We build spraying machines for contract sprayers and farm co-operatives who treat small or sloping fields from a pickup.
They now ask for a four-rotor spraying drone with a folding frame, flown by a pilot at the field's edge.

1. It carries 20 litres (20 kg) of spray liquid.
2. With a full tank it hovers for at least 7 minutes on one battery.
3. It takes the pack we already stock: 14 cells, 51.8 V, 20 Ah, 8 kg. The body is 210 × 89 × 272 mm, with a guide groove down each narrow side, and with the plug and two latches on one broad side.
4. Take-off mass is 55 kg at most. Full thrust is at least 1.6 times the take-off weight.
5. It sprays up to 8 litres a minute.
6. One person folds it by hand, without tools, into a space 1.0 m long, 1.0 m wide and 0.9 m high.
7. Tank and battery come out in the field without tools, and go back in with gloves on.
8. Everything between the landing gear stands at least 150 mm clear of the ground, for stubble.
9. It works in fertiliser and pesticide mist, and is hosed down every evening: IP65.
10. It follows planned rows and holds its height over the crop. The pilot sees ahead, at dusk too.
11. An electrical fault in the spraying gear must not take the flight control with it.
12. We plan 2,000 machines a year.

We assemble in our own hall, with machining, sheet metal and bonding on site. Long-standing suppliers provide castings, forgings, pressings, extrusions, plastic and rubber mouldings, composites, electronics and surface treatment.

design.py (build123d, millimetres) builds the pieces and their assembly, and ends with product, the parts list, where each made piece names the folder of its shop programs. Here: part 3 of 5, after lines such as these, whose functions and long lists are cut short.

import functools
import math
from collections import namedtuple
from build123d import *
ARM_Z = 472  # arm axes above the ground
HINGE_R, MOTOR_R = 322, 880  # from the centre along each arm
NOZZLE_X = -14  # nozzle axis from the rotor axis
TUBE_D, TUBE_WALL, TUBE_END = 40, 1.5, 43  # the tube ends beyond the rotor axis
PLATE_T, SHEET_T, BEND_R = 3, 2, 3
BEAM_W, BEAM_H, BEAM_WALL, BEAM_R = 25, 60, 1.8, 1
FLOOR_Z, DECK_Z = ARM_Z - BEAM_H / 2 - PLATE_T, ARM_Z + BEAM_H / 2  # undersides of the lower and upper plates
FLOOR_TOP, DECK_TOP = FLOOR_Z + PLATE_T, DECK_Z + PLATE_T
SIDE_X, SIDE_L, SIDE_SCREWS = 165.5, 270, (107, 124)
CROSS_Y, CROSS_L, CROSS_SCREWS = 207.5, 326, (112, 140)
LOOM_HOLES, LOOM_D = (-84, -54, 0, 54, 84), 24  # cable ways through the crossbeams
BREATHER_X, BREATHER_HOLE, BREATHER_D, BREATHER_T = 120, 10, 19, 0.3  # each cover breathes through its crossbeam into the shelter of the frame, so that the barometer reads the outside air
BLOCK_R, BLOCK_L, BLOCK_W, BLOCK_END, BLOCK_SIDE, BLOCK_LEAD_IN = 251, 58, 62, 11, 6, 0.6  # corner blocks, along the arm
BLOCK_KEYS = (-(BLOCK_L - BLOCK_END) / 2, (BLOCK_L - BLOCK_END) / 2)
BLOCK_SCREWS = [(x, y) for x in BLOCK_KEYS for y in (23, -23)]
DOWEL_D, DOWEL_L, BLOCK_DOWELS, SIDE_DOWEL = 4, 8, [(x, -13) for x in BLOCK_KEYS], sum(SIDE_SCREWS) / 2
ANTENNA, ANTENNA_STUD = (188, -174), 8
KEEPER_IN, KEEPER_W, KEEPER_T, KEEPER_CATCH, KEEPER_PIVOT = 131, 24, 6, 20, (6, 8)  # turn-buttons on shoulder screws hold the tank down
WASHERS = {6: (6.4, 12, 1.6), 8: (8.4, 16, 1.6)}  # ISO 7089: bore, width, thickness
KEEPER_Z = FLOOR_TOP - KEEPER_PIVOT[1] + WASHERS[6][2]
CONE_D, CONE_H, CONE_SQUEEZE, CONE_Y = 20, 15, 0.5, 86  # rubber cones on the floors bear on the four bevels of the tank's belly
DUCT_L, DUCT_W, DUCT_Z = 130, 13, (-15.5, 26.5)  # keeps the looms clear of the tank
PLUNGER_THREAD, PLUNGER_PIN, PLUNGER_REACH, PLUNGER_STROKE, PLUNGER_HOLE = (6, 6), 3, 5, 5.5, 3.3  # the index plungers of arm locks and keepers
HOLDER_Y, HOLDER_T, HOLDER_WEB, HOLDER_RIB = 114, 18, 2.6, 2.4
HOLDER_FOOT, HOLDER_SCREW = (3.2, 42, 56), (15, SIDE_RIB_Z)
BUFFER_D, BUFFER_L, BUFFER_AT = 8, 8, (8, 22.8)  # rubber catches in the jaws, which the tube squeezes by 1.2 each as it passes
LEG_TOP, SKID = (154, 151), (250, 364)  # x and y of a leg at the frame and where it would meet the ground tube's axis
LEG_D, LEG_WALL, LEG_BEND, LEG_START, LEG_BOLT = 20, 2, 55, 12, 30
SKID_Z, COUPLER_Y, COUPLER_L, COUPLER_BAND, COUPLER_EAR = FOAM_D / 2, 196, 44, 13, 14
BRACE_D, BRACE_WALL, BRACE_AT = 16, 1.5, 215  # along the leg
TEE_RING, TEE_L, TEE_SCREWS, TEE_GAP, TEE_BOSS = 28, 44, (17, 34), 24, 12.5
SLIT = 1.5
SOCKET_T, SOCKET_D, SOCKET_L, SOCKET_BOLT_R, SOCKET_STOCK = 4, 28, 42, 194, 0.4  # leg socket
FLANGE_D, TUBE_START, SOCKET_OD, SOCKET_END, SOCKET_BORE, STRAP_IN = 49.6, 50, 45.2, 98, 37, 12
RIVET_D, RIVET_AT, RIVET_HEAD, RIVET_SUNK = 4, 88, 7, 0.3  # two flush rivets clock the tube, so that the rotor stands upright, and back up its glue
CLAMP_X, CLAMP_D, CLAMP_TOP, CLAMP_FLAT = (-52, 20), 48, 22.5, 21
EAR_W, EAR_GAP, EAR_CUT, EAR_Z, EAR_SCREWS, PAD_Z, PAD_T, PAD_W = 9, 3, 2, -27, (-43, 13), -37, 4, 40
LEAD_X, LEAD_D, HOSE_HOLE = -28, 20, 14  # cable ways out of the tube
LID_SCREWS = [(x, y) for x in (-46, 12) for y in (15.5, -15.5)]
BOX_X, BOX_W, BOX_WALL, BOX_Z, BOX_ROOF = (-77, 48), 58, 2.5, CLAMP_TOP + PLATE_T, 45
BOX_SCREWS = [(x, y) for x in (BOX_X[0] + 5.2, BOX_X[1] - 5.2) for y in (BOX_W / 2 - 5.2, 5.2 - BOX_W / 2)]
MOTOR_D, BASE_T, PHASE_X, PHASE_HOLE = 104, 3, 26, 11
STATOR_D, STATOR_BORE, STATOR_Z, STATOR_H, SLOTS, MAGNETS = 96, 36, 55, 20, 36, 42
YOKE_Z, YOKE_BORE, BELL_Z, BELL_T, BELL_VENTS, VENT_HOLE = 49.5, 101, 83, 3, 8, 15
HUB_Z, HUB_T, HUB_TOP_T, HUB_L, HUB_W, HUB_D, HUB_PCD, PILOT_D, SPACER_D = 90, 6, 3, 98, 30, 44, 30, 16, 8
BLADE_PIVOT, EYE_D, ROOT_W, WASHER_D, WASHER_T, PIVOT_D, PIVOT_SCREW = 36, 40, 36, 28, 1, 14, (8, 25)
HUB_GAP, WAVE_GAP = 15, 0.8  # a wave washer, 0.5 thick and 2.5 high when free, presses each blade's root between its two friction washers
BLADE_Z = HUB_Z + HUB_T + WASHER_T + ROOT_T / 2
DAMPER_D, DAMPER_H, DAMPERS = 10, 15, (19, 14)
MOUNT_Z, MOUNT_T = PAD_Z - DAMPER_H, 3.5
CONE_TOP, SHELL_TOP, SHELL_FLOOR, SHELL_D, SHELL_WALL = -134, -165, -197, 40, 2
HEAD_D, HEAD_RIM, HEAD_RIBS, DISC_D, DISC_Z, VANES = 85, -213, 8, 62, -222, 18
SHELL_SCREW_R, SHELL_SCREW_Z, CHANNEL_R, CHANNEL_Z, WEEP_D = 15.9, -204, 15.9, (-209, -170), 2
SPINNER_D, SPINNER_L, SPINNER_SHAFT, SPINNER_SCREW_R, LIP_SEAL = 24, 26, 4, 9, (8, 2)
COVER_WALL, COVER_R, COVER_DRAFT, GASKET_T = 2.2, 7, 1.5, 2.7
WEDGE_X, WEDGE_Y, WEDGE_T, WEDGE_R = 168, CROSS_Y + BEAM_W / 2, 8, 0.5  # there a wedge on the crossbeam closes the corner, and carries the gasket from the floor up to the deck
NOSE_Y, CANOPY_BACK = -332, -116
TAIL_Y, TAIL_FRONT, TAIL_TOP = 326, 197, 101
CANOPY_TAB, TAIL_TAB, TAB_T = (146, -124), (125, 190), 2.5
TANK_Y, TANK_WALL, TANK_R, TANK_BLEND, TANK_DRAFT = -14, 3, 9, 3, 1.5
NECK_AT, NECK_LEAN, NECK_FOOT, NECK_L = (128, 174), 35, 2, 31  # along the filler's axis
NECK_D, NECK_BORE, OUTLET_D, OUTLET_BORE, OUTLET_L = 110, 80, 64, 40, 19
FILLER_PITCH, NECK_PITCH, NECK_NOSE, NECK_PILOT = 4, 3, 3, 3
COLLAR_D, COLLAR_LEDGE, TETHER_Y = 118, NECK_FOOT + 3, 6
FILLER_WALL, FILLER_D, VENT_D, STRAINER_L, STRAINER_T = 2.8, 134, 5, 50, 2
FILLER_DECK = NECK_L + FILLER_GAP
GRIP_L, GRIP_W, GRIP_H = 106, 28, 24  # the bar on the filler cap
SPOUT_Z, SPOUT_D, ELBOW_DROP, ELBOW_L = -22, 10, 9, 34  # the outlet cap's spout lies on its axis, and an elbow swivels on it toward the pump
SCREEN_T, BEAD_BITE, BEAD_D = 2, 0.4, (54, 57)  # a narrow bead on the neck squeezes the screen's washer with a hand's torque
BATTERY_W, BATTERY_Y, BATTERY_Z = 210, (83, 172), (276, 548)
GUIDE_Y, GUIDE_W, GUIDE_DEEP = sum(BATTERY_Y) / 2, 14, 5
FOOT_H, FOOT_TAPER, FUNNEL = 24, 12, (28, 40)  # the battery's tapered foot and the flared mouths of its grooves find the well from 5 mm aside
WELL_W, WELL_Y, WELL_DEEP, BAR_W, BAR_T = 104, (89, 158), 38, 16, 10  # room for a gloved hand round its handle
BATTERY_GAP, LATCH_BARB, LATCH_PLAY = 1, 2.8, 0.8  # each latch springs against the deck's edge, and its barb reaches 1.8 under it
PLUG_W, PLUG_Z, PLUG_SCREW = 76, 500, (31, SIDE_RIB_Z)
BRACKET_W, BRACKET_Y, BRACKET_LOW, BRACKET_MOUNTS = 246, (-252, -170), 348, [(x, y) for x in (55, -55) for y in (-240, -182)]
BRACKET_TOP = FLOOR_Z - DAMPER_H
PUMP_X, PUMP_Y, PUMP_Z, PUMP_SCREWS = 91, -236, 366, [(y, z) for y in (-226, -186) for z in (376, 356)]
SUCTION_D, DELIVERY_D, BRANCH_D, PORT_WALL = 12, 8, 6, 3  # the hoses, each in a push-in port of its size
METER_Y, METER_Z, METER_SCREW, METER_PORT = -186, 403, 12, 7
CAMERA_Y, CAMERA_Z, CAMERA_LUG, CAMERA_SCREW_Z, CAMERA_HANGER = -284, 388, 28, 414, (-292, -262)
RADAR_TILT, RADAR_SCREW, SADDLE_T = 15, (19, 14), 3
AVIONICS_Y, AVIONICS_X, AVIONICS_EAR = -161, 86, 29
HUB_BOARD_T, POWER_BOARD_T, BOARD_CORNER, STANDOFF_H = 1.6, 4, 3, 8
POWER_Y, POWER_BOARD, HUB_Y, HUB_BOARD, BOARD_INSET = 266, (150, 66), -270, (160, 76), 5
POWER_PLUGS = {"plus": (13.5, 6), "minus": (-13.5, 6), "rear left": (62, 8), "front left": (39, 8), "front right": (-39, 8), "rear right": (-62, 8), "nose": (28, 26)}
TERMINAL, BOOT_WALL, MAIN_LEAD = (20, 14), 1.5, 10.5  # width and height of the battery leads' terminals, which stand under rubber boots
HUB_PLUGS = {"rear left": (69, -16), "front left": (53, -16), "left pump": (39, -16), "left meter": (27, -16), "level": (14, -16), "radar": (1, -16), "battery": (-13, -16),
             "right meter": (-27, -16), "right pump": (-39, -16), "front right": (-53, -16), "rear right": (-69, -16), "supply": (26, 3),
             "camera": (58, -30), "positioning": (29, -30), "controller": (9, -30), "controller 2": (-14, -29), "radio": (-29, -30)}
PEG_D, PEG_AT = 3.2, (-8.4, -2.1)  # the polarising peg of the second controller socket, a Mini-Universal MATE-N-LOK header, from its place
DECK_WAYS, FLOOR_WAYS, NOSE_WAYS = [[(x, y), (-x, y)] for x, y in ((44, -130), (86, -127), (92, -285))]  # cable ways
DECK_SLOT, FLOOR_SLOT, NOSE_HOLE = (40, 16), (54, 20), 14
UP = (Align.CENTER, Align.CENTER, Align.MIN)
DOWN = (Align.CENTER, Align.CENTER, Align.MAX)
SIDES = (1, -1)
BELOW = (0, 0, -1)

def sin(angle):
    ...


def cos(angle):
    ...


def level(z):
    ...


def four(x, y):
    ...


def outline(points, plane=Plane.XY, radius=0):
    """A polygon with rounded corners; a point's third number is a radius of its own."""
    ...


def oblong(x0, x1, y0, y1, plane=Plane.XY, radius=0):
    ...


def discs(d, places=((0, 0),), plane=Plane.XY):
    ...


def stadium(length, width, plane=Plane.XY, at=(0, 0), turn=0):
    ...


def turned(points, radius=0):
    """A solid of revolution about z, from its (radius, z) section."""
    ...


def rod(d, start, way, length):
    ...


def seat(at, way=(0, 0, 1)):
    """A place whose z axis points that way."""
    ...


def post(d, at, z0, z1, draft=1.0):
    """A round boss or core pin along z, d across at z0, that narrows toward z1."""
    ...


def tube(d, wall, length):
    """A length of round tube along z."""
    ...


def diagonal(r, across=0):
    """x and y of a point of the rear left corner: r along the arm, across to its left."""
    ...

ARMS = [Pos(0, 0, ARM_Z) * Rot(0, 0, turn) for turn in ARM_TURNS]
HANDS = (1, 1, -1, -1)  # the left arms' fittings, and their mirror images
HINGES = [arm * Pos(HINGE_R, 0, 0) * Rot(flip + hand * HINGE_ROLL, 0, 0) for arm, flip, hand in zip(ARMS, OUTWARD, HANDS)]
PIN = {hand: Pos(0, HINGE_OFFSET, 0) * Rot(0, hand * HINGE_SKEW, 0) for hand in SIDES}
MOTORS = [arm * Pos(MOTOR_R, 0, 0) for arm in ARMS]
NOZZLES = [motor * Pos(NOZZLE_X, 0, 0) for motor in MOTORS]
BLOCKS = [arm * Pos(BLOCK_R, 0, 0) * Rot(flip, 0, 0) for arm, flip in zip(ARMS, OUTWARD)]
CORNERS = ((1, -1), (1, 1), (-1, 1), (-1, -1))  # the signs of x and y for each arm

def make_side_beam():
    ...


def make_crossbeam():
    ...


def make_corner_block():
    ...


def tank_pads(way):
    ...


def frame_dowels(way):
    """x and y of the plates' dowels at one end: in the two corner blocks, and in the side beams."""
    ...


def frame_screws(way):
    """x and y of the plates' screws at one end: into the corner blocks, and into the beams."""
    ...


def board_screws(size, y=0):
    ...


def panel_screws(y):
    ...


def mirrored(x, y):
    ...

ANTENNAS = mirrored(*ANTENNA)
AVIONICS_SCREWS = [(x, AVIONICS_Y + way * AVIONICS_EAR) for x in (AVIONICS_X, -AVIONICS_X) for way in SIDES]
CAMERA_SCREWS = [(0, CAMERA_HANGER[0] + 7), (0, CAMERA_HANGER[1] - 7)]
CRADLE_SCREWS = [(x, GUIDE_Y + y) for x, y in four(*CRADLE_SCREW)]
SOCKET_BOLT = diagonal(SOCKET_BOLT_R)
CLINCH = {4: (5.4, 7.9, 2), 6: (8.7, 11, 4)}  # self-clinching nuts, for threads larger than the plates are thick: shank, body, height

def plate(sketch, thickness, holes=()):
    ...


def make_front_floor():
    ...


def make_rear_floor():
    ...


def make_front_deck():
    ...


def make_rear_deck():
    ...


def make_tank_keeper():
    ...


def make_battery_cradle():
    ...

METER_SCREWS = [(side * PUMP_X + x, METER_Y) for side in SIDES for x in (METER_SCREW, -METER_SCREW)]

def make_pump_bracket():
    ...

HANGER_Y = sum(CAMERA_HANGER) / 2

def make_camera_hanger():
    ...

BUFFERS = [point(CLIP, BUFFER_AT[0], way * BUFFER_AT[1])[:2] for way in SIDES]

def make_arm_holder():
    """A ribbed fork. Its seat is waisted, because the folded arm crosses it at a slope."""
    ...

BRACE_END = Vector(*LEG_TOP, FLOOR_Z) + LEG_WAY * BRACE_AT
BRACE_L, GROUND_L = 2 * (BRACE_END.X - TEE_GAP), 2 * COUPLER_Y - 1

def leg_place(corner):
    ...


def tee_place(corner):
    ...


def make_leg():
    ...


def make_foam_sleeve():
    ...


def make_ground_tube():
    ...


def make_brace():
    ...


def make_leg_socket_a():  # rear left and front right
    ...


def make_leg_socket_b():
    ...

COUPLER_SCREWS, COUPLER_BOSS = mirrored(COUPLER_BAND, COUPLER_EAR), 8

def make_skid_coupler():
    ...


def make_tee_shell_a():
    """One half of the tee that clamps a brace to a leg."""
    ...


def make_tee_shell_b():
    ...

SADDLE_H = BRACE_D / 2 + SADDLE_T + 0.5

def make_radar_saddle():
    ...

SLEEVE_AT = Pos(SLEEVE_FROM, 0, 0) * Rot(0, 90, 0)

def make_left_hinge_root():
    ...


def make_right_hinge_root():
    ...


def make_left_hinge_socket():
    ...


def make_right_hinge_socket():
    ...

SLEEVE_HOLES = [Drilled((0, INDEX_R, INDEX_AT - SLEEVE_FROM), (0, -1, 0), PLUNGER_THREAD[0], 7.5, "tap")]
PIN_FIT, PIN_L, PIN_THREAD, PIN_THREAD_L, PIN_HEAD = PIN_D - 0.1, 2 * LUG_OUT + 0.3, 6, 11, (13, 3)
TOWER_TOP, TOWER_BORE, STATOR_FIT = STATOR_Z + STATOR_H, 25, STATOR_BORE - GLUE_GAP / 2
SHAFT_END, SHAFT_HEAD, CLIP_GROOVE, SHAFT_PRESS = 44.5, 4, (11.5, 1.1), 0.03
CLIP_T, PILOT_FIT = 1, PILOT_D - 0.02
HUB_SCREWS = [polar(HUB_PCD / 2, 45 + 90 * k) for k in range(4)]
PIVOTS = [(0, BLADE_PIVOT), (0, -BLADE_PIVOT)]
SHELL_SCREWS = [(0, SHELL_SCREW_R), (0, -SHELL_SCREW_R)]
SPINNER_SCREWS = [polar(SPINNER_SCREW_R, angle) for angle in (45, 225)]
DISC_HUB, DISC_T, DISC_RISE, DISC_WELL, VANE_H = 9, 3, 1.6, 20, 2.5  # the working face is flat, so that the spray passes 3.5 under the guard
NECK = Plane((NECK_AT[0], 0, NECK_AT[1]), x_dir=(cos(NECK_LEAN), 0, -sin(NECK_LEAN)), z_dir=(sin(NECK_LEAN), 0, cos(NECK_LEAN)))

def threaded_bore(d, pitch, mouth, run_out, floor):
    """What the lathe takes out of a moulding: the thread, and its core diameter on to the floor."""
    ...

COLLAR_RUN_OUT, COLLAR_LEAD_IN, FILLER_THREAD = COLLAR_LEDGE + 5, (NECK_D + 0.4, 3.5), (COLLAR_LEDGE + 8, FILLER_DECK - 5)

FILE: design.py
@functools.cache
def filler_collar_moulding():
    """Along the filler's axis. The strainer hangs on its ledge, and the two lugs take the cap's tether."""
    r, core, inside, low = COLLAR_D / 2, (NECK_D - FILLER_PITCH) / 2, NECK_BORE / 2, NECK_FOOT - NECK_PILOT
    with BuildPart() as part:
        add(turned([(inside, low), (inside + NECK_PILOT - 0.2, low), (inside + NECK_PILOT - 0.1, NECK_FOOT), (r + 0.3, NECK_FOOT), (r, NECK_L), (core - 0.2, NECK_L),
                    (core - 0.45, COLLAR_LEDGE), (inside + 0.1, COLLAR_LEDGE)]))
        for side in SIDES:
            lug = outline([(1 - r, NECK_FOOT), (-r - 6, NECK_FOOT), (-r - 5.6, NECK_FOOT + 8), (1 - r, NECK_FOOT + 14)], Plane.YZ.offset(side * TETHER_Y))
            extrude(lug, 1.5, both=True)
    return part.part


def make_filler_collar():
    with BuildPart() as part:
        add(filler_collar_moulding())
        add(threaded_bore(NECK_D, FILLER_PITCH, NECK_L, COLLAR_RUN_OUT, COLLAR_LEDGE), mode=Mode.SUBTRACT)
        extrude(discs(COLLAR_LEAD_IN[0], plane=level(NECK_L)), -COLLAR_LEAD_IN[1], mode=Mode.SUBTRACT)
    return part.part


PLUG_BORE, PLUG_NOSE, PLUG_END, PLUG_CHAMFER = NECK_D - 10, NECK_D - 6.4, COLLAR_LEDGE + STRAINER_T + 0.2, 1  # the nose pilots the cap before its thread starts


def filler_top(wall):
    """The cap's low dome and the bar across it; with a wall, the room under them."""
    deck, r = FILLER_DECK, PLUG_BORE / 2 + FILLER_WALL - wall
    with BuildPart() as part:
        extrude(stadium(GRIP_L - 2 * wall, GRIP_W - 2 * wall, level(deck)), GRIP_H - wall, taper=12)
        fillet(part.edges().group_by(Axis.Z)[-1], 4 - wall)
        add(turned([(0, deck), (r, deck), (r - 1, deck + 5.5 - wall), (43 - wall / 2, deck + 6 - wall), (40 - wall / 2, deck + 9 - wall), (0, deck + 11 - wall)]))
    return part.part


def filler_cap_room():
    return filler_top(FILLER_WALL) + post(PLUG_BORE + 0.4, (0, 0), PLUG_END, FILLER_DECK, 0.5)


@functools.cache
def filler_cap_moulding():
    """A plug with a flange that bears on the foam seal, which is captive behind the thread; its end holds the strainer down."""
    r, deck = FILLER_D / 2, FILLER_DECK
    with BuildPart() as part:
        add(turned([(0, PLUG_END), (NECK_D / 2 + 0.15, PLUG_END), (NECK_D / 2 + 0.4, deck), (r, deck), (r - 0.05, deck + 2.6), (r - 1.5, deck + 4), (0, deck + 4)]))
        add(filler_top(0))
        add(filler_cap_room(), mode=Mode.SUBTRACT)
        add(rod(VENT_D, (0, 0, deck), (0, 0, 1), GRIP_H), mode=Mode.SUBTRACT)
    return part.part


def make_filler_cap():
    r, nose, (start, end) = NECK_D / 2, PLUG_NOSE / 2, FILLER_THREAD
    with BuildPart() as part:
        add(filler_cap_moulding())
        add(turned([(nose, PLUG_END), (r + 1, PLUG_END), (r + 1, FILLER_DECK), (nose, FILLER_DECK), (nose, end), (r, end), (r, start), (nose, start - PLUG_CHAMFER)]), mode=Mode.SUBTRACT)
    return part.part


def make_strainer():
    """A slotted basket; its flange lies on z = 0."""
    r, flange = NECK_BORE / 2 - 0.5, PLUG_NOSE / 2
    with BuildPart() as part:
        add(turned([(0, -STRAINER_L), (r - 6, -STRAINER_L), (r, 0), (flange, 0), (flange - 0.1, STRAINER_T), (r - 1.4, STRAINER_T), (r - 7.4, 1.6 - STRAINER_L), (0, 1.6 - STRAINER_L)]))
        with BuildSketch(level(-STRAINER_L)):
            with GridLocations(5, 34, 9, 2):
                Rectangle(1.6, 28)
            Circle(r - 10, mode=Mode.INTERSECT)
        extrude(amount=1.6, mode=Mode.SUBTRACT)
    return part.part


OUTLET_CUP, OUTLET_LOW, OUTLET_FLOOR, OUTLET_TOP, OUTLET_RIBS = 27, -21, -9, 15, 10


def outlet_room():
    core, floor = (OUTLET_D - NECK_PITCH) / 2, OUTLET_FLOOR + 2.6
    return turned([(0, SPOUT_Z), (3.2, SPOUT_Z), (3.5, floor), (OUTLET_CUP - 2.8, floor), (OUTLET_CUP - 2.6, -SCREEN_T), (core - 0.4, -SCREEN_T), (core - 0.2, OUTLET_TOP), (0, OUTLET_TOP)])


@functools.cache
def outlet_cap_moulding():
    """The neck ends at z = 0, on the screen; a ribbed skirt guards the spout."""
    r, spout = OUTLET_D / 2, SPOUT_D / 2
    with BuildPart() as part:
        add(turned([(0, SPOUT_Z), (spout, SPOUT_Z), (spout + 0.12, OUTLET_FLOOR), (OUTLET_CUP - 2.4, OUTLET_FLOOR), (OUTLET_CUP - 2.1, OUTLET_LOW), (OUTLET_CUP, OUTLET_LOW),
                    (OUTLET_CUP + 0.4, -SCREEN_T - 3), (r + 3, -SCREEN_T - 3), (r + 3.4, OUTLET_TOP), (0, OUTLET_TOP)]))
        with PolarLocations(0, OUTLET_RIBS):
            add(extrude(oblong(OUTLET_CUP - 1, r + 2.8, -1.1, 1.1, level(-SCREEN_T - 3)), OUTLET_LOW + SCREEN_T + 3, taper=0.7, mode=Mode.PRIVATE))
        add(outlet_room(), mode=Mode.SUBTRACT)
    return part.part


def make_outlet_cap():
    with BuildPart() as part:
        add(outlet_cap_moulding())
        add(threaded_bore(OUTLET_D, NECK_PITCH, OUTLET_TOP, NECK_NOSE, -SCREEN_T), mode=Mode.SUBTRACT)
    return part.part


# ---------------------------------------------------------------- boards


def board(size, thickness):
    with BuildPart() as part:
        with BuildSketch():
            RectangleRounded(*size, BOARD_CORNER)
            add(discs(3.2, board_screws(size)), mode=Mode.SUBTRACT)
        extrude(amount=thickness)
    return part.part


def make_power_board():
    return board(POWER_BOARD, POWER_BOARD_T)


def make_hub_board():
    with BuildPart() as part:
        add(board(HUB_BOARD, HUB_BOARD_T))
        with Locations(Vector(HUB_PLUGS["controller 2"]) + PEG_AT):
            Hole(PEG_D / 2)
    return part.part

# ---------------------------------------------------------------- standard parts

HEADS = {"ISO4762": {2: (3.8, 2, 1.5), 3: (5.5, 3, 2.5), 4: (7, 4, 3), 5: (8.5, 5, 4)},
         "ISO7380": {3: (5.7, 1.65, 2), 4: (7.6, 2.2, 2.5), 5: (9.5, 2.75, 3), 6: (10.5, 3.3, 4)},
         "TAPPING": {2.9: (5.5, 2.4, 2)}}  # across, high, key
NUTS = {3: (5.5, 2.4, 4), 4: (7, 3.2, 5), 5: (8, 4.7, 6.2), 6: (10, 5.2, 7)}  # ISO 10511: flats, hexagon's height, height


def hexagon(flats, z):
    with BuildSketch(level(z)) as sketch:
        RegularPolygon(flats / 2, 6, major_radius=False)
    return sketch.sketch


@functools.cache
def make_screw(standard, d, length):
    across, high, key = HEADS[standard][d]
    r, tip = across / 2, (0.1 * d, 0.8 * d) if standard == "TAPPING" else (0.38 * d, 0.12 * d)
    head = {"ISO4762": [(r, 0.9 * high), (0.9 * r, high)], "ISO7380": [(r, 0.15 * high), (0.85 * r, 0.5 * high), (0.45 * r, high)], "TAPPING": [(r, 0.58 * high), (0.65 * r, high)]}[standard]
    with BuildPart() as part:
        add(turned([(0, -length), (tip[0], -length), (d / 2, tip[1] - length), (d / 2, 0), (r, 0), *head, (0, high)]))
        extrude(hexagon(key, high), -0.55 * high, mode=Mode.SUBTRACT)
    return part.part


SHOULDERS = {6: (5, 9.5, 10, 4.5, 3), 8: (6, 11, 13, 5.5, 4)}  # ISO 7379, by the shoulder's diameter: thread and its length; the head's width, height and key


def make_shoulder_screw(d, length):
    thread, thread_l, across, high, key = SHOULDERS[d]
    r, stud, head, end = (d - 0.02) / 2, thread / 2, across / 2, -length - thread_l
    with BuildPart() as part:
        add(turned([(0, end), (stud - 0.6, end), (stud, end + 0.6), (stud, -length), (r, -length), (r, 0), (head, 0), (head, high - 0.5), (head - 0.5, high), (0, high)]))
        extrude(hexagon(key, high), -0.6 * high, mode=Mode.SUBTRACT)
    return part.part


def make_dowel():
    r = DOWEL_D / 2
    return turned([(0, 0), (r - 0.4, 0), (r, 0.4), (r, DOWEL_L - 0.4), (r - 0.4, DOWEL_L), (0, DOWEL_L)])


def make_tube_rivet():
    """A countersunk blind rivet as it is set; its head's face is z = 0."""
    r, head, grip = RIVET_D / 2, RIVET_HEAD / 2, SOCKET_OD / 2 - RIVET_SUNK - TUBE_D / 2 + TUBE_WALL + 0.2
    return turned([(1, 0), (head, 0), (r, r - head), (r, -grip), (r + 0.8, -grip), (r + 0.8, -grip - 1.2), (r, -grip - 2.4), (1, -grip - 2.4)])


PLUNGER_TOP, PLUNGER_SEAT, PLUNGER_COLLAR = 6, -4.5, (4.4, 2)


def make_index_plunger():
    """Its shoulder bears on z = 0, and its pin is pulled toward +z; the spring inside is not drawn"""
    (thread, thread_l), (collar, collar_h) = PLUNGER_THREAD, PLUNGER_COLLAR
    with BuildPart() as part:
        Cylinder(thread / 2, thread_l, align=DOWN)
        extrude(hexagon(8, 0), 3)
        Cylinder(3.5, PLUNGER_TOP, align=UP)
        Cylinder(PLUNGER_PIN / 2 + 0.03, 40, mode=Mode.SUBTRACT)
        extrude(discs(collar + 0.06, plane=level(PLUNGER_SEAT)), collar_h + PLUNGER_STROKE, mode=Mode.SUBTRACT)
    return part.part


def make_plunger_pin():
    r, collar, tip, ledge = PLUNGER_PIN / 2, PLUNGER_COLLAR[0] / 2, -PLUNGER_THREAD[1] - PLUNGER_REACH, PLUNGER_SEAT + PLUNGER_COLLAR[1]
    return turned([(0, tip), (r - 0.3, tip), (r, tip + 0.3), (r, PLUNGER_SEAT), (collar, PLUNGER_SEAT), (collar, ledge), (r, ledge), (r, PLUNGER_TOP),
                   (4, PLUNGER_TOP), (4, PLUNGER_TOP + 2), (6, PLUNGER_TOP + 4), (6, PLUNGER_TOP + 6), (0, PLUNGER_TOP + 6.5)])


CONE_STUD = 10


def make_tank_pad():
    """A rubber cone with an M4 stud, which leads the tank in."""
    r = CONE_D / 2
    return turned([(0, -CONE_STUD), (2, -CONE_STUD), (2, 0), (r, 0), (r, 6), (r - 4, CONE_H), (0, CONE_H)])


def make_loom_duct():
    with BuildPart() as part:
        extrude(oblong(-DUCT_W, 0, *DUCT_Z, Plane.XZ, 1.5), DUCT_L / 2, both=True)
        extrude(oblong(1 - DUCT_W, -1, DUCT_Z[0] + 1, DUCT_Z[1] - 1, Plane.XZ), DUCT_L / 2, both=True, mode=Mode.SUBTRACT)
    return part.part


BOOT_HALF, LUG_Z = TERMINAL[0] / 2 + 1 + BOOT_WALL, TERMINAL[1] + MAIN_LEAD / 2


def make_terminal_boot():
    """It stands on the board, and the battery's lead leaves it toward the front."""
    inner, high = BOOT_HALF - BOOT_WALL, LUG_Z + MAIN_LEAD / 2 + 3
    with BuildPart() as part:
        extrude(oblong(-BOOT_HALF, BOOT_HALF, -BOOT_HALF, BOOT_HALF, radius=2), high + BOOT_WALL)
        extrude(oblong(-inner, inner, -inner, inner), high, mode=Mode.SUBTRACT)
        add(rod(MAIN_LEAD, (0, 0, LUG_Z), (0, -1, 0), BOOT_HALF), mode=Mode.SUBTRACT)
    return part.part


def make_lip_seal():
    """Its face lies on z = 0, and its greased lip points down at the spray."""
    r, shaft, high = LIP_SEAL[0] / 2 + 0.05, SPINNER_SHAFT / 2, LIP_SEAL[1]
    return turned([(r, 0), (r, -high), (r - 0.7, -high), (r - 0.7, -0.6), (shaft + 0.7, -0.6), (shaft + 0.4, 0.3 - high), (shaft - 0.05, 0.4 - high), (shaft + 0.3, 0)])


@functools.cache
def make_nut(d):
    flats, body, high = NUTS[d]
    with BuildPart() as part:
        extrude(hexagon(flats, 0), body)
        add(post(0.94 * flats, (0, 0), body, high, 15))
        Cylinder(d / 2, high, align=UP, mode=Mode.SUBTRACT)
    return part.part


def make_clinch_nut(d):
    shank, body, high = CLINCH[d]
    return turned([(d / 2, -0.9), (shank / 2, -0.9), (shank / 2, 0), (body / 2, 0), (body / 2, high), (d / 2, high)])


def make_ring(bore_d, d, high):
    """Washers, spacers, bushes, inserts and bearing rings."""
    return tube(d, (d - bore_d) / 2, high)


def make_o_ring(bore_d, cord):
    with BuildPart() as part:
        Torus((bore_d + cord) / 2, cord / 2)
    return part.part


def make_circlip():
    with BuildPart() as part:
        add(make_ring(CLIP_GROOVE[0], 15.6, CLIP_T))
        extrude(oblong(0, 10, -1, 1), CLIP_T, mode=Mode.SUBTRACT)
    return part.part


def make_buffer():
    """A length of rubber cord, as it sits squeezed."""
    with BuildPart() as part:
        Cylinder(BUFFER_D / 2, BUFFER_L)
    return part.part


def make_grommet(length, width, reach):
    """A push-in rubber bush for a hole or a slot, a little larger than it; the flange lies on z = 0."""
    def ring(grow):
        return stadium(length + 2 * grow, width + 2 * grow) if length > width else discs(width + 2 * grow)

    with BuildPart() as part:
        extrude(ring(0.012 * width), -reach)
        extrude(ring(1.5), 1.5)
        extrude(ring(-1), reach + 2, both=True, mode=Mode.SUBTRACT)
    return part.part


def make_standoff():
    """Hexagon with an M3 stud below and an M3 hole above."""
    with BuildPart() as part:
        extrude(hexagon(5.5, 0), STANDOFF_H)
        Cylinder(1.5, 4, align=DOWN)
        add(rod(3, (0, 0, STANDOFF_H), (0, 0, -1), 6), mode=Mode.SUBTRACT)
    return part.part


def make_damper():
    """Rubber bobbin with an M4 stud above and an M4 hole below; its top is z = 0."""
    with BuildPart() as part:
        r = DAMPER_D / 2
        add(turned([(0, 6), (2, 6), (2, 0), (r, 0), (r, -3), (r - 0.8, -DAMPER_H / 2), (r, 3 - DAMPER_H), (r, -DAMPER_H), (2, -DAMPER_H), (2, 6 - DAMPER_H), (0, 6 - DAMPER_H)]))
    return part.part


# ---------------------------------------------------------------- bought units


def make_stator():
    with BuildPart() as part:
        with BuildSketch(level(STATOR_Z)):
            Circle(STATOR_D / 2)
            with PolarLocations(STATOR_D / 2, SLOTS):
                Rectangle(5, 2, mode=Mode.SUBTRACT)
            Circle(STATOR_BORE / 2, mode=Mode.SUBTRACT)
        extrude(amount=STATOR_H)
        add(turned([(32, STATOR_Z - 4), (45, STATOR_Z - 4), (45, TOWER_TOP + 3.5), (32, TOWER_TOP + 3.5)], 2.5))
    return part.part


def make_magnet_ring():
    with BuildPart() as part:
        with BuildSketch(level(STATOR_Z)):
            Circle(YOKE_BORE / 2 + 0.5)
            Circle(STATOR_D / 2 + 0.5, mode=Mode.SUBTRACT)
            with PolarLocations(STATOR_D / 2, MAGNETS):
                Rectangle(4.6, 1.4, mode=Mode.SUBTRACT)
        extrude(amount=STATOR_H)
        add(make_ring(YOKE_BORE, MOTOR_D, BELL_Z - YOKE_Z).moved(Pos(0, 0, YOKE_Z)))
    return part.part


ESC_Z, ESC_TOP = 33, 35


def make_speed_controller():
    """Board, switches under a heat spreader that lies against the box's roof, and two capacitors."""
    with BuildPart() as part:
        extrude(oblong(-65, 36, -22, 22, level(ESC_Z), 3), ESC_TOP - ESC_Z)
        with Locations(*[(x, y, ESC_TOP) for x in (-55, -41, -27) for y in (-14, 0, 14)]):
            Box(11, 10, 4, align=UP)
        extrude(oblong(-62, -19, -20, 20, level(ESC_TOP + 4), 2), BOX_ROOF - ESC_TOP - 4)
        for side in SIDES:
            add(rod(9, (10, side * 15, ESC_TOP + 4), (1, 0, 0), 24))
    return part.part


SPINNER_TOP = SHELL_FLOOR + SPINNER_L


NIPPLE_LEAN, NIPPLE_KNEE, NIPPLE_BARB = 45, 4, 10
NIPPLE_END = Plane((-NIPPLE_BARB * sin(NIPPLE_LEAN), 0, CHANNEL_Z[1] + NIPPLE_KNEE + NIPPLE_BARB * cos(NIPPLE_LEAN)), z_dir=(-sin(NIPPLE_LEAN), 0, cos(NIPPLE_LEAN)))


def make_hose_nipple():
    """Its barb leans in over the motor, toward the stalk."""
    collar = CHANNEL_Z[1]
    with BuildLine(Plane.XZ) as path:
        FilletPolyline((0, collar - 5), (0, collar + NIPPLE_KNEE), (NIPPLE_END.origin.X, NIPPLE_END.origin.Z), radius=5)
    with BuildPart() as part:
        sweep(discs(3.76, plane=level(collar - 5)), path.line)
        extrude(discs(4.5, plane=level(collar)), 1)
        add(NIPPLE_END * turned([(0, -4), (2.3, -4), (1.95, 0), (0, 0)]))
        sweep(discs(2.6, plane=level(collar - 5)), path.line, mode=Mode.SUBTRACT)
    return part.part


def make_spinner_case():
    with BuildPart() as part:
        add(turned([(SPINNER_SHAFT / 2 + 0.03, SHELL_FLOOR), (SPINNER_D / 2, SHELL_FLOOR), (SPINNER_D / 2, SPINNER_TOP), (0, SPINNER_TOP), (0, SPINNER_TOP - 3), (5.3, SPINNER_TOP - 3),
                    (5.3, SHELL_FLOOR + 5), (SPINNER_SHAFT / 2 + 0.03, SHELL_FLOOR + 5)]))
        extrude(discs(2, SPINNER_SCREWS, level(SHELL_FLOOR)), 5, mode=Mode.SUBTRACT)
    return part.part


def make_spinner_rotor():
    with BuildPart() as part:
        add(rod(10, (0, 0, SHELL_FLOOR + 5.05), (0, 0, 1), SPINNER_L - 8.1))
        add(rod(SPINNER_SHAFT, (0, 0, SHELL_FLOOR + 6), (0, 0, -1), SHELL_FLOOR + 6 - DISC_Z - 2))
        extrude(oblong(SPINNER_SHAFT / 2 - 0.5, 4, -4, 4, level(DISC_Z + 2)), DISC_HUB - 1, mode=Mode.SUBTRACT)
        extrude(discs(2, plane=level(DISC_Z + 2)), 5, mode=Mode.SUBTRACT)
    return part.part


PUMP_HALF, PUMP_PORT = BRACKET_W / 2 - SHEET_T - PUMP_X, METER_Z - PUMP_Z
PUMP_INLET, PUMP_OUTLET = (30, -23, -8), -10
PUMP_HOLES = [(side * PUMP_HALF, y - PUMP_Y, z - PUMP_Z) for side in SIDES for y, z in PUMP_SCREWS]


def push_in_port(hose, mouth, way, length):
    """A port's body, from its mouth inward, and the socket that grips and seals its hose."""
    return rod(hose + 2 * PORT_WALL, mouth, way, length), rod(hose, mouth, way, 10)


def make_pump_case():
    """The head ends at y = 0 and the motor lies behind it. The outlet is on top; of the two inlets the outer one is plugged."""
    with BuildPart() as part:
        extrude(oblong(-26, 26, -26, 26, Plane.XZ, 7), 40)
        extrude(oblong(-17, 17, -19, 9, Plane.XZ.offset(40), 4), 14)
        extrude(discs(7, four(19, 19), Plane.XZ.offset(40)), 3)
        add(rod(46, (0, 0, 0), (0, 1, 0), 76))
        extrude(oblong(-PUMP_HALF, PUMP_HALF, 3, 57, level(-16), 2), 32)
        add(rod(16, (0, -20, 20), (0, 0, 1), PUMP_PORT - 12))
        for body, socket in (push_in_port(DELIVERY_D, (0, PUMP_OUTLET, PUMP_PORT), (0, -1, 0), 14),
                             *[push_in_port(SUCTION_D, (side * PUMP_INLET[0], *PUMP_INLET[1:]), (-side, 0, 0), 14) for side in SIDES]):
            add(body)
            add(socket, mode=Mode.SUBTRACT)
        add(rod(24.6, (0, 10, 0), (0, 1, 0), 54), mode=Mode.SUBTRACT)
        add(rod(6.06, (0, -20, 0), (0, 1, 0), 96), mode=Mode.SUBTRACT)
        for x, y, z in PUMP_HOLES:
            add(rod(4, (x, y, z), (-x, 0, 0), 8), mode=Mode.SUBTRACT)
    return part.part


def make_pump_rotor():
    with BuildPart() as part:
        add(rod(24, (0, 10.05, 0), (0, 1, 0), 53.9))
        add(rod(6, (0, -19, 0), (0, 1, 0), 94))
    return part.part


METER_H, METER_INLET, METER_OUTLET = BRACKET_TOP - SHEET_T - METER_Z, -22, 28


def make_flow_meter():
    with BuildPart() as part:
        extrude(oblong(-18, 18, -16, 16, level(-12), 4), METER_H + 12)
        for body, socket in (push_in_port(DELIVERY_D, (0, METER_INLET, 0), (0, 1, 0), 14), *[push_in_port(BRANCH_D, (side * METER_PORT, METER_OUTLET, 0), (0, -1, 0), 14) for side in SIDES]):
            add(body)
            add(socket, mode=Mode.SUBTRACT)
        extrude(discs(4, mirrored(METER_SCREW, 0), level(METER_H)), -8, mode=Mode.SUBTRACT)
    return part.part


CAMERA_PIVOT = (HANGER_Y - CAMERA_Y, CAMERA_SCREW_Z - CAMERA_Z)


def make_camera():
    """The lens stands between two lamps."""
    y, z = CAMERA_PIVOT
    with BuildPart() as part:
        extrude(stadium(102, 36, Plane.XZ), 15, both=True)
        fillet(part.edges().filter_by(Plane.XZ), 2.5)
        extrude(oblong(-30, 30, -10, 12, level(-22), 3), 10)
        extrude(oblong(y - 7, y + 7, 10, z + 7, Plane.YZ, 3), CAMERA_LUG / 2, both=True)
        add(rod(22, (0, -15, 0), (0, -1, 0), 13))
        add(rod(16, (0, -28, 0), (0, 1, 0), 1), mode=Mode.SUBTRACT)
        for side in SIDES:
            add(rod(17, (side * LAMP_X, -15, 0), (0, 1, 0), 1), mode=Mode.SUBTRACT)
            add(rod(4, (side * CAMERA_LUG / 2, y, z), (-side, 0, 0), 8), mode=Mode.SUBTRACT)
    return part.part


LAMP_X = 33


def make_lens():
    return turned([(0, 0), (8, 0), (8, 1), (5, 2.2), (0, 2.8)])


def make_radar():
    with BuildPart() as part:
        extrude(oblong(-34, 34, -46, 19, level(SADDLE_H), 3), 25)
        fillet(part.edges().group_by(Axis.Z)[-1], 1.5)
        with Locations(*[(x, -35, SADDLE_H) for x in range(-28, 29, 8)]):
            Box(2, 20, 12, align=DOWN)
        extrude(oblong(-25, 25, -18, 18, level(SLIT / 2), 3), SADDLE_H)
        add(rod(BRACE_D, (-40, 0, 0), (1, 0, 0), 80), mode=Mode.SUBTRACT)
        extrude(discs(3, four(*RADAR_SCREW), level(SLIT / 2)), 10, mode=Mode.SUBTRACT)
    return part.part


def make_stub_antenna():
    return turned([(0, -ANTENNA_STUD), (3, -ANTENNA_STUD), (3, 0), (15, 0), (15, 8), (13, 10), (13, 26), (11, 28), (11, 67), (10, 68), (0, 68)])


def make_whip_antenna():
    return turned([(0, -ANTENNA_STUD), (3, -ANTENNA_STUD), (3, 0), (5, 0), (5, 12), (2.5, 16), (2, 122), (0, 123)])


def make_flight_controller():
    with BuildPart() as part:
        extrude(oblong(-36, 36, -24, 24, radius=5), 20)
        chamfer(part.edges().group_by(Axis.Z)[-1], 2)
        with Locations(*[(x, way * 24, 9) for x in (-22, 0, 22) for way in SIDES]):
            Box(14, 6, 6)
    return part.part


def make_avionics_box():
    """The positioning unit and the radio receiver have the same case."""
    with BuildPart() as part:
        extrude(oblong(-26, 26, -23, 23, radius=4), 17)
        extrude(stadium(2 * AVIONICS_EAR + 10, 10, turn=90), 3)
        with Locations(*[(x, 0, 17) for x in range(-18, 19, 6)]):
            Box(2, 38, 3, align=UP)
        extrude(discs(3.4, [(0, AVIONICS_EAR), (0, -AVIONICS_EAR)]), 3, mode=Mode.SUBTRACT)
    return part.part


def make_foam_pad():
    return plate(oblong(-32, 32, -20, 20), 3)


PLUG_Y, PLUG_BLADES = CROSS_Y - BEAM_W / 2, mirrored(11, CROSS_Y - BEAM_W / 2 - 11)


DATA_PINS = [(0, PLUG_BLADES[0][1] + y) for y in (-5, 0, 5)]  # the pack's CAN pair and its ground


def make_battery():
    """A ribbed case with a handle, guide grooves, a latch on each side of the plug and the plug itself. The thumb of the lifting hand presses the bar that joins the latches. Mostly hidden."""
    (y0, y1), (z0, z1), half, catch = BATTERY_Y, BATTERY_Z, BATTERY_W / 2, DECK_Z - LATCH_PLAY
    middle, plug_top, latch_x, latch_t, relief = sum(WELL_Y) / 2, PLUG_Z + 34, 68, 3.5, 12
    groove = [(GUIDE_Y + side * width / 2, z) for side in SIDES for width, z in ((FUNNEL[0], z0), (GUIDE_W, z0 + FUNNEL[1]), (GUIDE_W, z1))[::side]]
    with BuildPart() as part:
        extrude(oblong(-half, half, y0, y1, level(z0 + FOOT_H), 8), z1 - z0 - FOOT_H)
        chamfer(part.edges().group_by(Axis.Z)[-1], 3)
        extrude(oblong(-half, half, y0, y1, level(z0 + FOOT_H), 8), -FOOT_H, taper=FOOT_TAPER)
        with Locations(*[(x, y1, z0 + FOOT_H + 6) for x in range(-80, 81, 20)]):
            Box(12, 5, 114, align=UP, mode=Mode.SUBTRACT)
        for side in SIDES:
            extrude(outline(groove, Plane.YZ.offset(side * half)), GUIDE_DEEP - 0.5, both=True, mode=Mode.SUBTRACT)
        extrude(oblong(-WELL_W / 2, WELL_W / 2, *WELL_Y, level(z1), 8), -WELL_DEEP, mode=Mode.SUBTRACT)
        extrude(oblong(-WELL_W / 2, WELL_W / 2, middle - BAR_W / 2, middle + BAR_W / 2, level(z1)), -BAR_T)
        extrude(oblong(-latch_x, latch_x, y1 - relief, y1, level(z1)), plug_top - z1, mode=Mode.SUBTRACT)
        extrude(oblong(-PLUG_W / 2, PLUG_W / 2, y1 - 6, PLUG_Y - 1, level(PLUG_Z), 3), plug_top - PLUG_Z)
        for at in PLUG_BLADES:
            add(Pos(*at, PLUG_Z) * turned([(0, 0), (4, 0), (4, -18), (2, -21), (0, -21)]))
        extrude(discs(2, DATA_PINS, level(PLUG_Z)), -8)
        for x in (latch_x, -latch_x):
            extrude(oblong(x - 14, x + 14, y1 - relief, y1, level(z1)), -85, mode=Mode.SUBTRACT)
            latch = [(y1 - latch_t, z1 - 86), (y1, z1 - 86), (y1, catch - 10), (y1 + LATCH_BARB, catch - 1), (y1 + LATCH_BARB, catch),
                     (y1 + BATTERY_GAP, catch), (y1 + BATTERY_GAP, DECK_TOP + 1), (y1, DECK_TOP + 3), (y1, z1), (y1 - latch_t, z1)]
            extrude(outline(latch, Plane.YZ.offset(x)), 12, both=True)
        extrude(oblong(-latch_x, latch_x, y1 - latch_t, y1, level(z1)), plug_top + 2 - z1)
    return part.part


def make_battery_socket():
    x, z = PLUG_SCREW
    with BuildPart() as part:
        extrude(oblong(-PLUG_W / 2, PLUG_W / 2, ARM_Z - z - 7, ARM_Z + z + 7, Plane.XZ.offset(-PLUG_Y), 4), 3)
        extrude(oblong(-24, 24, PLUG_Y - 21, PLUG_Y, level(PLUG_Z - 1), 3), -47)
        extrude(discs(8, PLUG_BLADES, level(PLUG_Z)), -23, mode=Mode.SUBTRACT)
        extrude(discs(2, DATA_PINS, level(PLUG_Z)), -10, mode=Mode.SUBTRACT)
        extrude(discs(4.5, [(a, ARM_Z + b) for a, b in four(x, z)], Plane.XZ.offset(-PLUG_Y)), 3, mode=Mode.SUBTRACT)
    return part.part


GAUGE_NUT, GAUGE_LOW, GAUGE_SOCKET, GAUGE_PLUG = 15, -27, (12, 8), (22, 15)


def make_level_sensor():
    """A float on a rod, with its own cap nut and an M12 socket; the tank's neck ends at z = 0."""
    r, socket, end = OUTLET_D / 2, GAUGE_SOCKET[0] / 2, GAUGE_LOW - GAUGE_SOCKET[1]
    return turned([(0, end), (socket, end), (socket, GAUGE_LOW), (14, GAUGE_LOW), (18, -9), (r + 2, -6), (r + 4, -3), (r + 4, GAUGE_NUT), (r, GAUGE_NUT), (r, 0),
                   (4, 0), (4, 40), (11, 42), (11, 68), (4, 70), (4, 340), (0, 340)])


def make_level_plug():
    """An angled M12 plug, whose lead leaves toward the front."""
    reach, drop = GAUGE_PLUG
    with BuildPart() as part:
        Cylinder(7.5, drop + 6, align=DOWN)
        add(rod(9, (0, 0, -drop), (0, -1, 0), reach))
        Cylinder(GAUGE_SOCKET[0] / 2, GAUGE_SOCKET[1] + 1, align=DOWN, mode=Mode.SUBTRACT)
    return part.part


def make_vent_valve():
    """Lets air in and no liquid out; its flange lies on z = 0, and its barb under the cap's wall."""
    r = VENT_D / 2
    return turned([(1.7, 1), (r + 1.5, 1), (r + 1.5, 0), (r + 0.1, 0), (r + 0.1, -FILLER_WALL), (r + 0.5, -FILLER_WALL), (r - 0.1, -5), (0.8, -11), (0.3, -11), (1.7, -5)])


COUPLING_GRIP = 12


def make_hose_coupling():
    """An elbow that swivels on the spout, which ends at z = 0. Its valve, which shuts when the button lets the hose go, is not drawn"""
    r, knee = SPOUT_D / 2, (0, 0, -ELBOW_DROP)
    body, socket = push_in_port(SUCTION_D, (0, -ELBOW_L, -ELBOW_DROP), (0, 1, 0), ELBOW_L)
    with BuildPart() as part:
        add(turned([(0, -2 * ELBOW_DROP - 0.5), (9.5, -2 * ELBOW_DROP - 0.5), (9.5, 0), (8.5, 1), (8.5, COUPLING_GRIP), (0, COUPLING_GRIP)]))
        add(body)
        add(rod(8, (0, 15 - ELBOW_L, -ELBOW_DROP), (1, 0, 0), 12))
        add([turned([(0, 0), (r - 0.02, 0), (r + 0.09, COUPLING_GRIP), (0, COUPLING_GRIP)]), socket], mode=Mode.SUBTRACT)
        add([rod(7, (0, 0, 0), BELOW, ELBOW_DROP + 5), rod(6.6, knee, (0, -1, 0), ELBOW_L)], mode=Mode.SUBTRACT)
    return part.part


def make_outlet_screen():
    """A rubber washer round a domed strainer."""
    r, inside = OUTLET_D / 2 - 2, OUTLET_BORE / 2
    with BuildPart() as part:
        add(turned([(0, 8), (inside - 7, 6), (inside - 1, BEAD_BITE), (r, BEAD_BITE), (r, -SCREEN_T), (inside - 1, -SCREEN_T), (inside - 7.5, 5.2), (0, 7.2)]))
        with GridLocations(3.4, 0, 6, 1):
            Box(2, 15, 10, align=UP, mode=Mode.SUBTRACT)
    return part.part


# ---------------------------------------------------------------- places

HALF_TURN = (Rot(0, 0, 0), Rot(0, 0, 180))
TANK = Pos(0, TANK_Y, DECK_Z)
FILLER = TANK * Location(NECK)
PINS = [hinge * PIN[hand] for hinge, hand in zip(HINGES, HANDS)]
TUBES = [arm * Pos(HINGE_R + TUBE_START, 0, 0) for arm in ARMS]
SLEEVES = [hinge * SLEEVE_AT for hinge in HINGES]
BLADES = [motor * Pos(x, y, BLADE_Z) * Rot(0, 0, math.copysign(90, y)) for motor in MOTORS for x, y in PIVOTS]
CLOCKWISE = (True, False, True, False)  # diagonal rotors turn the same way, so that their torques cancel
HOLDERS = [Location(Plane((side * (SIDE_X + BEAM_W / 2), way * HOLDER_Y, ARM_Z), x_dir=(side, 0, 0), z_dir=(0, -side * way, 0))) for side in SIDES for way in SIDES]
LEGS, TEES = [leg_place(corner) for corner in CORNERS], [tee_place(corner) for corner in CORNERS]
LEG_SOCKETS = [Pos(x * LEG_TOP[0], y * LEG_TOP[1], FLOOR_Z) * Rot(0, 0, 90 - 90 * y) for x, y in CORNERS]
COUPLERS = [Location(Plane((x * SKID[0], y * COUPLER_Y, SKID_Z), x_dir=(0, -1, 0), z_dir=(1, 0, 0))) for x, y in CORNERS]
RADAR = Pos(0, -BRACE_END.Y, BRACE_END.Z) * Rot(90 - RADAR_TILT, 0, 0)
CAMERA = Pos(0, CAMERA_Y, CAMERA_Z)
PUMPS = [Pos(side * PUMP_X, PUMP_Y, PUMP_Z) for side in SIDES]
METERS = [Pos(side * PUMP_X, METER_Y, METER_Z) for side in SIDES]
PANELS = [Pos(0, NOSE_Y, FLOOR_TOP), Pos(0, TAIL_Y, FLOOR_TOP) * Rot(0, 0, 180)]
WEDGES = [turn * Location(Plane((side * WEDGE_X, WEDGE_Y, FLOOR_TOP), x_dir=(0, 1, 0), z_dir=(1, 0, 0))) for turn in HALF_TURN for side in SIDES]
BREATHERS = [turn * seat((BREATHER_X, WEDGE_Y, ARM_Z), (0, 1, 0)) for turn in HALF_TURN]
BOARD_Z = FLOOR_TOP + STANDOFF_H
BOARD_POSTS = [*board_screws(HUB_BOARD, HUB_Y), *board_screws(POWER_BOARD, POWER_Y)]
BLOCK_PLACES = [*frame_screws(-1)[0], *frame_screws(1)[0]]
BEAM_PLACES = [*frame_screws(-1)[1], *frame_screws(1)[1]]
HUB_TOP = HUB_Z + HUB_T + HUB_GAP + HUB_TOP_T
KEEPERS = [turn * Pos(SIDE_X, 0, KEEPER_Z) for turn in HALF_TURN]
PLUNGERS = [*[sleeve * seat(SLEEVE_HOLES[0].at, (0, 1, 0)) for sleeve in SLEEVES], *[keeper * seat((0, KEEPER_CATCH, 0), BELOW) for keeper in KEEPERS]]
RIVETS = [arm * seat((HINGE_R + RIVET_AT, side * (SOCKET_OD / 2 - RIVET_SUNK), 0), (0, side, 0)) for arm in ARMS for side in SIDES]
NIPPLES = [nozzle * Pos(CHANNEL_R, 0, 0) * Location(NIPPLE_END) for nozzle in NOZZLES]
DOWELS, TANK_PADS = [*frame_dowels(-1), *frame_dowels(1)], [*tank_pads(-1), *tank_pads(1)]
TERMINALS = [Pos(POWER_PLUGS[pole][0], POWER_Y + POWER_PLUGS[pole][1], BOARD_Z + POWER_BOARD_T) for pole in ("plus", "minus")]
COVER_SCREWS = [*mirrored(*CANOPY_TAB), *mirrored(*TAIL_TAB)]
FLIP = Rot(180, 0, 0)


def on(places, points, z, way=(0, 0, 1)):
    """A seat at each point (x, y) at height z, in each of the places."""
    return [place * seat((x, y, z), way) for place in places for x, y in points]


def spots(points, z, way=(0, 0, 1)):
    return on([Location()], points, z, way)


def leg_socket_seats(z, way, which):
    return [seat((x * a, y * b, z), way) for x, y in CORNERS for a, b in which]


SOCKET_SCREWS = [diagonal(BLOCK_R + x, y) for x, y in BLOCK_SCREWS[:2]]
FLOOR_SCREWS = [diagonal(BLOCK_R + x, y) for x, y in BLOCK_SCREWS[2:]]
LEG_BOLT_SEAT, PIN_SHOULDER, PIN_WASHER = SOCKET_D / 2 - 0.05, -PIN_L / 2, WASHERS[PIN_THREAD]

# Each screw and nut by its use: standard, sizes, and where its copies sit.
# A screw in a metal thread that has no locking nut is set with medium threadlocker, which is neither drawn nor listed as a join
FASTENERS = {
    "Deck screw": ("ISO7380", 5, 14, spots(BLOCK_PLACES, DECK_TOP)),
    "Floor screw": ("ISO7380", 5, 14, leg_socket_seats(FLOOR_Z, BELOW, FLOOR_SCREWS)),
    "Upper beam screw": ("ISO7380", 5, 10, spots(BEAM_PLACES, DECK_TOP)),
    "Lower beam screw": ("ISO7380", 5, 10, spots(BEAM_PLACES, FLOOR_Z, BELOW)),
    "Leg socket screw": ("ISO7380", 5, 16, leg_socket_seats(FLOOR_Z - SOCKET_T, BELOW, SOCKET_SCREWS)),
    "Leg socket bolt": ("ISO7380", 5, 16, leg_socket_seats(FLOOR_Z - SOCKET_T, BELOW, [SOCKET_BOLT])),
    "Leg socket nut": ("ISO10511", 5, 0, leg_socket_seats(FLOOR_TOP, (0, 0, 1), [SOCKET_BOLT])),
    "Leg bolt": ("ISO7380", 4, 35, on(LEGS, [(LEG_BOLT - LEG_START, 0)], LEG_BOLT_SEAT)),
    "Leg nut": ("ISO10511", 4, 0, on(LEGS, [(LEG_BOLT - LEG_START, 0)], -LEG_BOLT_SEAT, BELOW)),
    "Coupler screw": ("ISO4762", 3, 22, on(COUPLERS, COUPLER_SCREWS, COUPLER_BOSS)),
    "Coupler nut": ("ISO10511", 3, 0, on(COUPLERS, COUPLER_SCREWS, -COUPLER_BOSS, BELOW)),
    "Tee screw": ("ISO7380", 3, 30, on(TEES, [(x, 0) for x in TEE_SCREWS], TEE_BOSS)),
    "Tee nut": ("ISO10511", 3, 0, on(TEES, [(x, 0) for x in TEE_SCREWS], -TEE_BOSS, BELOW)),
    "Radar screw": ("ISO4762", 3, 20, on([RADAR], four(*RADAR_SCREW), -SADDLE_H, BELOW)),
    "Holder screw": ("ISO7380", 4, 10, [place * seat((HOLDER_FOOT[0] - 0.11, y, z), (1, 0, 0)) for place in HOLDERS for y, z in four(*HOLDER_SCREW[::-1])]),
    "Keeper screw": ("ISO7379", *KEEPER_PIVOT, on(KEEPERS, [(0, 0)], -WASHERS[6][2], BELOW)),
    "Pad nut": ("ISO10511", 4, 0, spots(TANK_PADS, FLOOR_Z, BELOW)),
    "Battery socket screw": ("ISO7380", 4, 10, [seat((x, PLUG_Y - 3, ARM_Z + z), (0, -1, 0)) for x, z in four(*PLUG_SCREW)]),

    "Cradle screw": ("ISO7380", 4, 8, spots(CRADLE_SCREWS, FLOOR_Z - SHEET_T, BELOW)),
    "Bracket screw": ("ISO7380", 4, 6, spots(BRACKET_MOUNTS, BRACKET_TOP - SHEET_T, BELOW)),
    "Pump screw": ("ISO7380", 4, 8, [seat((side * BRACKET_W / 2, y, z), (side, 0, 0)) for side in SIDES for y, z in PUMP_SCREWS]),
    "Meter screw": ("ISO7380", 4, 8, spots(METER_SCREWS, BRACKET_TOP)),
    "Hanger screw": ("ISO7380", 4, 8, spots(CAMERA_SCREWS, FLOOR_Z - SHEET_T, BELOW)),
    "Camera screw": ("ISO7380", 4, 8, [seat((side * (CAMERA_LUG / 2 + SHEET_T), HANGER_Y, CAMERA_SCREW_Z), (side, 0, 0)) for side in SIDES]),
    "Board screw": ("ISO7380", 3, 6, spots(BOARD_POSTS[:4], BOARD_Z + HUB_BOARD_T)),
    "Power board screw": ("ISO7380", 3, 8, spots(BOARD_POSTS[4:], BOARD_Z + POWER_BOARD_T)),
    "Avionics screw": ("ISO7380", 3, 6, spots(AVIONICS_SCREWS, DECK_TOP + 3)),
    "Cover screw": ("ISO7380", 4, 12, spots(COVER_SCREWS, DECK_TOP + GASKET_T + TAB_T)),
    "Panel screw": ("ISO7380", 3, 8, spots([*panel_screws(NOSE_Y), *panel_screws(TAIL_Y)], FLOOR_Z, BELOW)),
    "Root screw": ("ISO7380", 5, 14, [block * seat((x, BLOCK_W / 2, 0), (0, 1, 0)) for block in BLOCKS for x in BLOCK_KEYS]),
    "Pin nut": ("ISO10511", 6, 0, on(PINS, [(0, 0)], PIN_SHOULDER - PIN_WASHER[2], BELOW)),
    "Clamp screw": ("ISO4762", 4, 16, [motor * seat((x, -EAR_W, EAR_Z), (0, -1, 0)) for motor in MOTORS for x in EAR_SCREWS]),
    "Tube screw": ("ISO7380", 4, 6, [motor * seat((NOZZLE_X, side * CLAMP_D / 2, 0), (0, side, 0)) for motor in MOTORS for side in SIDES]),
    "Lid screw": ("ISO7380", 4, 8, on(MOTORS, LID_SCREWS, BOX_Z)),
    "Base screw": ("ISO7380", 3, 8, on(MOTORS, BOX_SCREWS, CLAMP_TOP, BELOW)),
    "Hub screw": ("ISO7380", 4, 35, on(MOTORS, HUB_SCREWS, HUB_TOP)),
    "Pivot screw": ("ISO7379", *PIVOT_SCREW, on(MOTORS, PIVOTS, HUB_TOP + WASHERS[8][2])),
    "Pivot nut": ("ISO10511", 6, 0, on(MOTORS, PIVOTS, HUB_Z - WASHERS[6][2], BELOW)),
    "Mount screw": ("ISO7380", 4, 8, on(NOZZLES, four(*DAMPERS), MOUNT_Z - MOUNT_T, BELOW)),
    "Shell screw": ("TAPPING", 2.9, 45, on(NOZZLES, SHELL_SCREWS, SHELL_SCREW_Z, BELOW)),
    "Disc screw": ("ISO4762", 2, 6, on(NOZZLES, [(0, 0)], DISC_Z, BELOW)),
    "Disc motor screw": ("ISO4762", 2, 6, on(NOZZLES, SPINNER_SCREWS, SHELL_FLOOR - SHELL_WALL, BELOW)),
}

# Each grommet: its hole's length and width, how far it reaches in, and where its copies sit
GROMMETS = {
    "Loom grommet": (LOOM_D, LOOM_D, BEAM_W - 0.5, [turn * seat((x, CROSS_Y + BEAM_W / 2, ARM_Z), (0, 1, 0)) for turn in HALF_TURN for x in LOOM_HOLES]),
    "Nose grommet": (NOSE_HOLE, NOSE_HOLE, PLATE_T, spots(NOSE_WAYS, FLOOR_TOP)),
    "Floor grommet": (*FLOOR_SLOT, PLATE_T, [Pos(x, y, FLOOR_TOP) for x, y in FLOOR_WAYS]),
    "Deck grommet": (*DECK_SLOT, PLATE_T, [Pos(x, y, DECK_TOP) for x, y in DECK_WAYS]),
    "Lead grommet": (LEAD_D, LEAD_D, 9, on(MOTORS, [(LEAD_X, 0)], BOX_Z)),
    "Phase grommet": (PHASE_HOLE, PHASE_HOLE, BASE_T, on(MOTORS, [(PHASE_X, 0)], BOX_ROOF, BELOW)),
    "Hose grommet": (HOSE_HOLE, HOSE_HOLE, 19.5, on(NOZZLES, [(0, 0)], PAD_Z, BELOW)),
}


def grommets(name):
    *sizes, places = GROMMETS[name]
    return copies(make_grommet(*sizes), places)


def fasteners(name):
    standard, d, length, places = FASTENERS[name]
    if standard == "ISO7379":
        return copies(make_shoulder_screw(d, length), places)
    return copies(make_screw(standard, d, length) if length else make_nut(d), places)


def copies(piece, places):
    return [Part(piece.wrapped.Moved(place.wrapped)) for place in places]


def raised(places, *heights):
    return [place * Pos(0, 0, z) for place in places for z in heights]


if __name__ == "__main__":
    assembly = Compound(children=[
        *copies(make_side_beam(), [turn * Pos(SIDE_X, 0, ARM_Z) for turn in HALF_TURN]),  # Side beam
        *copies(make_crossbeam(), [turn * Pos(0, CROSS_Y, ARM_Z) for turn in HALF_TURN]),  # Crossbeam
        *copies(make_corner_block(), BLOCKS),  # Corner block
        Pos(0, 0, FLOOR_Z) * make_front_floor(),  # Front floor-1
        Pos(0, 0, FLOOR_Z) * make_rear_floor(),  # Rear floor-1
        Pos(0, 0, DECK_Z) * make_front_deck(),  # Front deck-1
        Pos(0, 0, DECK_Z) * make_rear_deck(),  # Rear deck-1
        *copies(make_clinch_nut(4), spots([*BRACKET_MOUNTS, *CAMERA_SCREWS, *CRADLE_SCREWS], FLOOR_TOP)),  # Floor nut
        *copies(make_clinch_nut(4), spots(COVER_SCREWS, DECK_Z, BELOW)),  # Deck nut
        *copies(make_clinch_nut(6), [*spots(ANTENNAS, FLOOR_TOP), *spots(ANTENNAS, DECK_Z, BELOW)]),  # Antenna nut
        *copies(make_dowel(), spots(DOWELS, FLOOR_Z)),  # Floor dowel
        *copies(make_dowel(), spots(DOWELS, DECK_TOP, BELOW)),  # Deck dowel
        *copies(make_tank_keeper(), KEEPERS),  # Tank keeper
        *copies(make_ring(*WASHERS[6]), raised(KEEPERS, -WASHERS[6][2])),  # Keeper washer
        *copies(make_index_plunger(), PLUNGERS),  # Index plunger
        *copies(make_plunger_pin(), PLUNGERS),  # Plunger pin
        *copies(make_tank_pad(), spots(TANK_PADS, FLOOR_TOP)),  # Tank pad
        *copies(make_loom_duct(), [turn * Pos(SIDE_X - BEAM_W / 2, 0, ARM_Z) for turn in HALF_TURN]),  # Loom duct
        Pos(0, GUIDE_Y, BATTERY_Z[0] - SHEET_T) * make_battery_cradle(),  # Battery cradle-1
        Pos(0, 0, BRACKET_TOP) * make_pump_bracket(),  # Pump bracket-1
        Pos(0, 0, FLOOR_Z) * make_camera_hanger(),  # Camera hanger-1
        *copies(make_arm_holder(), HOLDERS),  # Arm holder
        *copies(make_buffer(), on(HOLDERS, BUFFERS, 0)),  # Holder buffer
        *copies(make_leg_socket_a(), LEG_SOCKETS[1::2]),  # Leg socket A
        *copies(make_leg_socket_b(), LEG_SOCKETS[::2]),  # Leg socket B
        *copies(make_leg(), LEGS),  # Leg
        *copies(make_foam_sleeve(), LEGS),  # Foam sleeve
        *copies(make_ground_tube(), [seat((side * SKID[0], -GROUND_L / 2, SKID_Z), (0, 1, 0)) for side in SIDES]),  # Ground tube
        *copies(make_skid_coupler(), COUPLERS),  # Skid coupler
        *copies(make_tee_shell_a(), TEES),  # Tee shell A
        *copies(make_tee_shell_b(), TEES),  # Tee shell B
        *copies(make_brace(), [tee * Location(Plane((TEE_GAP, 0, 0), x_dir=(0, 0, 1), z_dir=(1, 0, 0))) for tee in TEES[:2]]),  # Brace
        RADAR * FLIP * make_radar_saddle(),  # Radar saddle-1
        RADAR * make_radar(),  # Radar-1
        *copies(make_left_hinge_root(), HINGES[:2]),  # Left hinge root
        *copies(make_right_hinge_root(), HINGES[2:]),  # Right hinge root
        *copies(make_left_hinge_socket(), HINGES[:2]),  # Left hinge socket
        *copies(make_right_hinge_socket(), HINGES[2:]),  # Right hinge socket
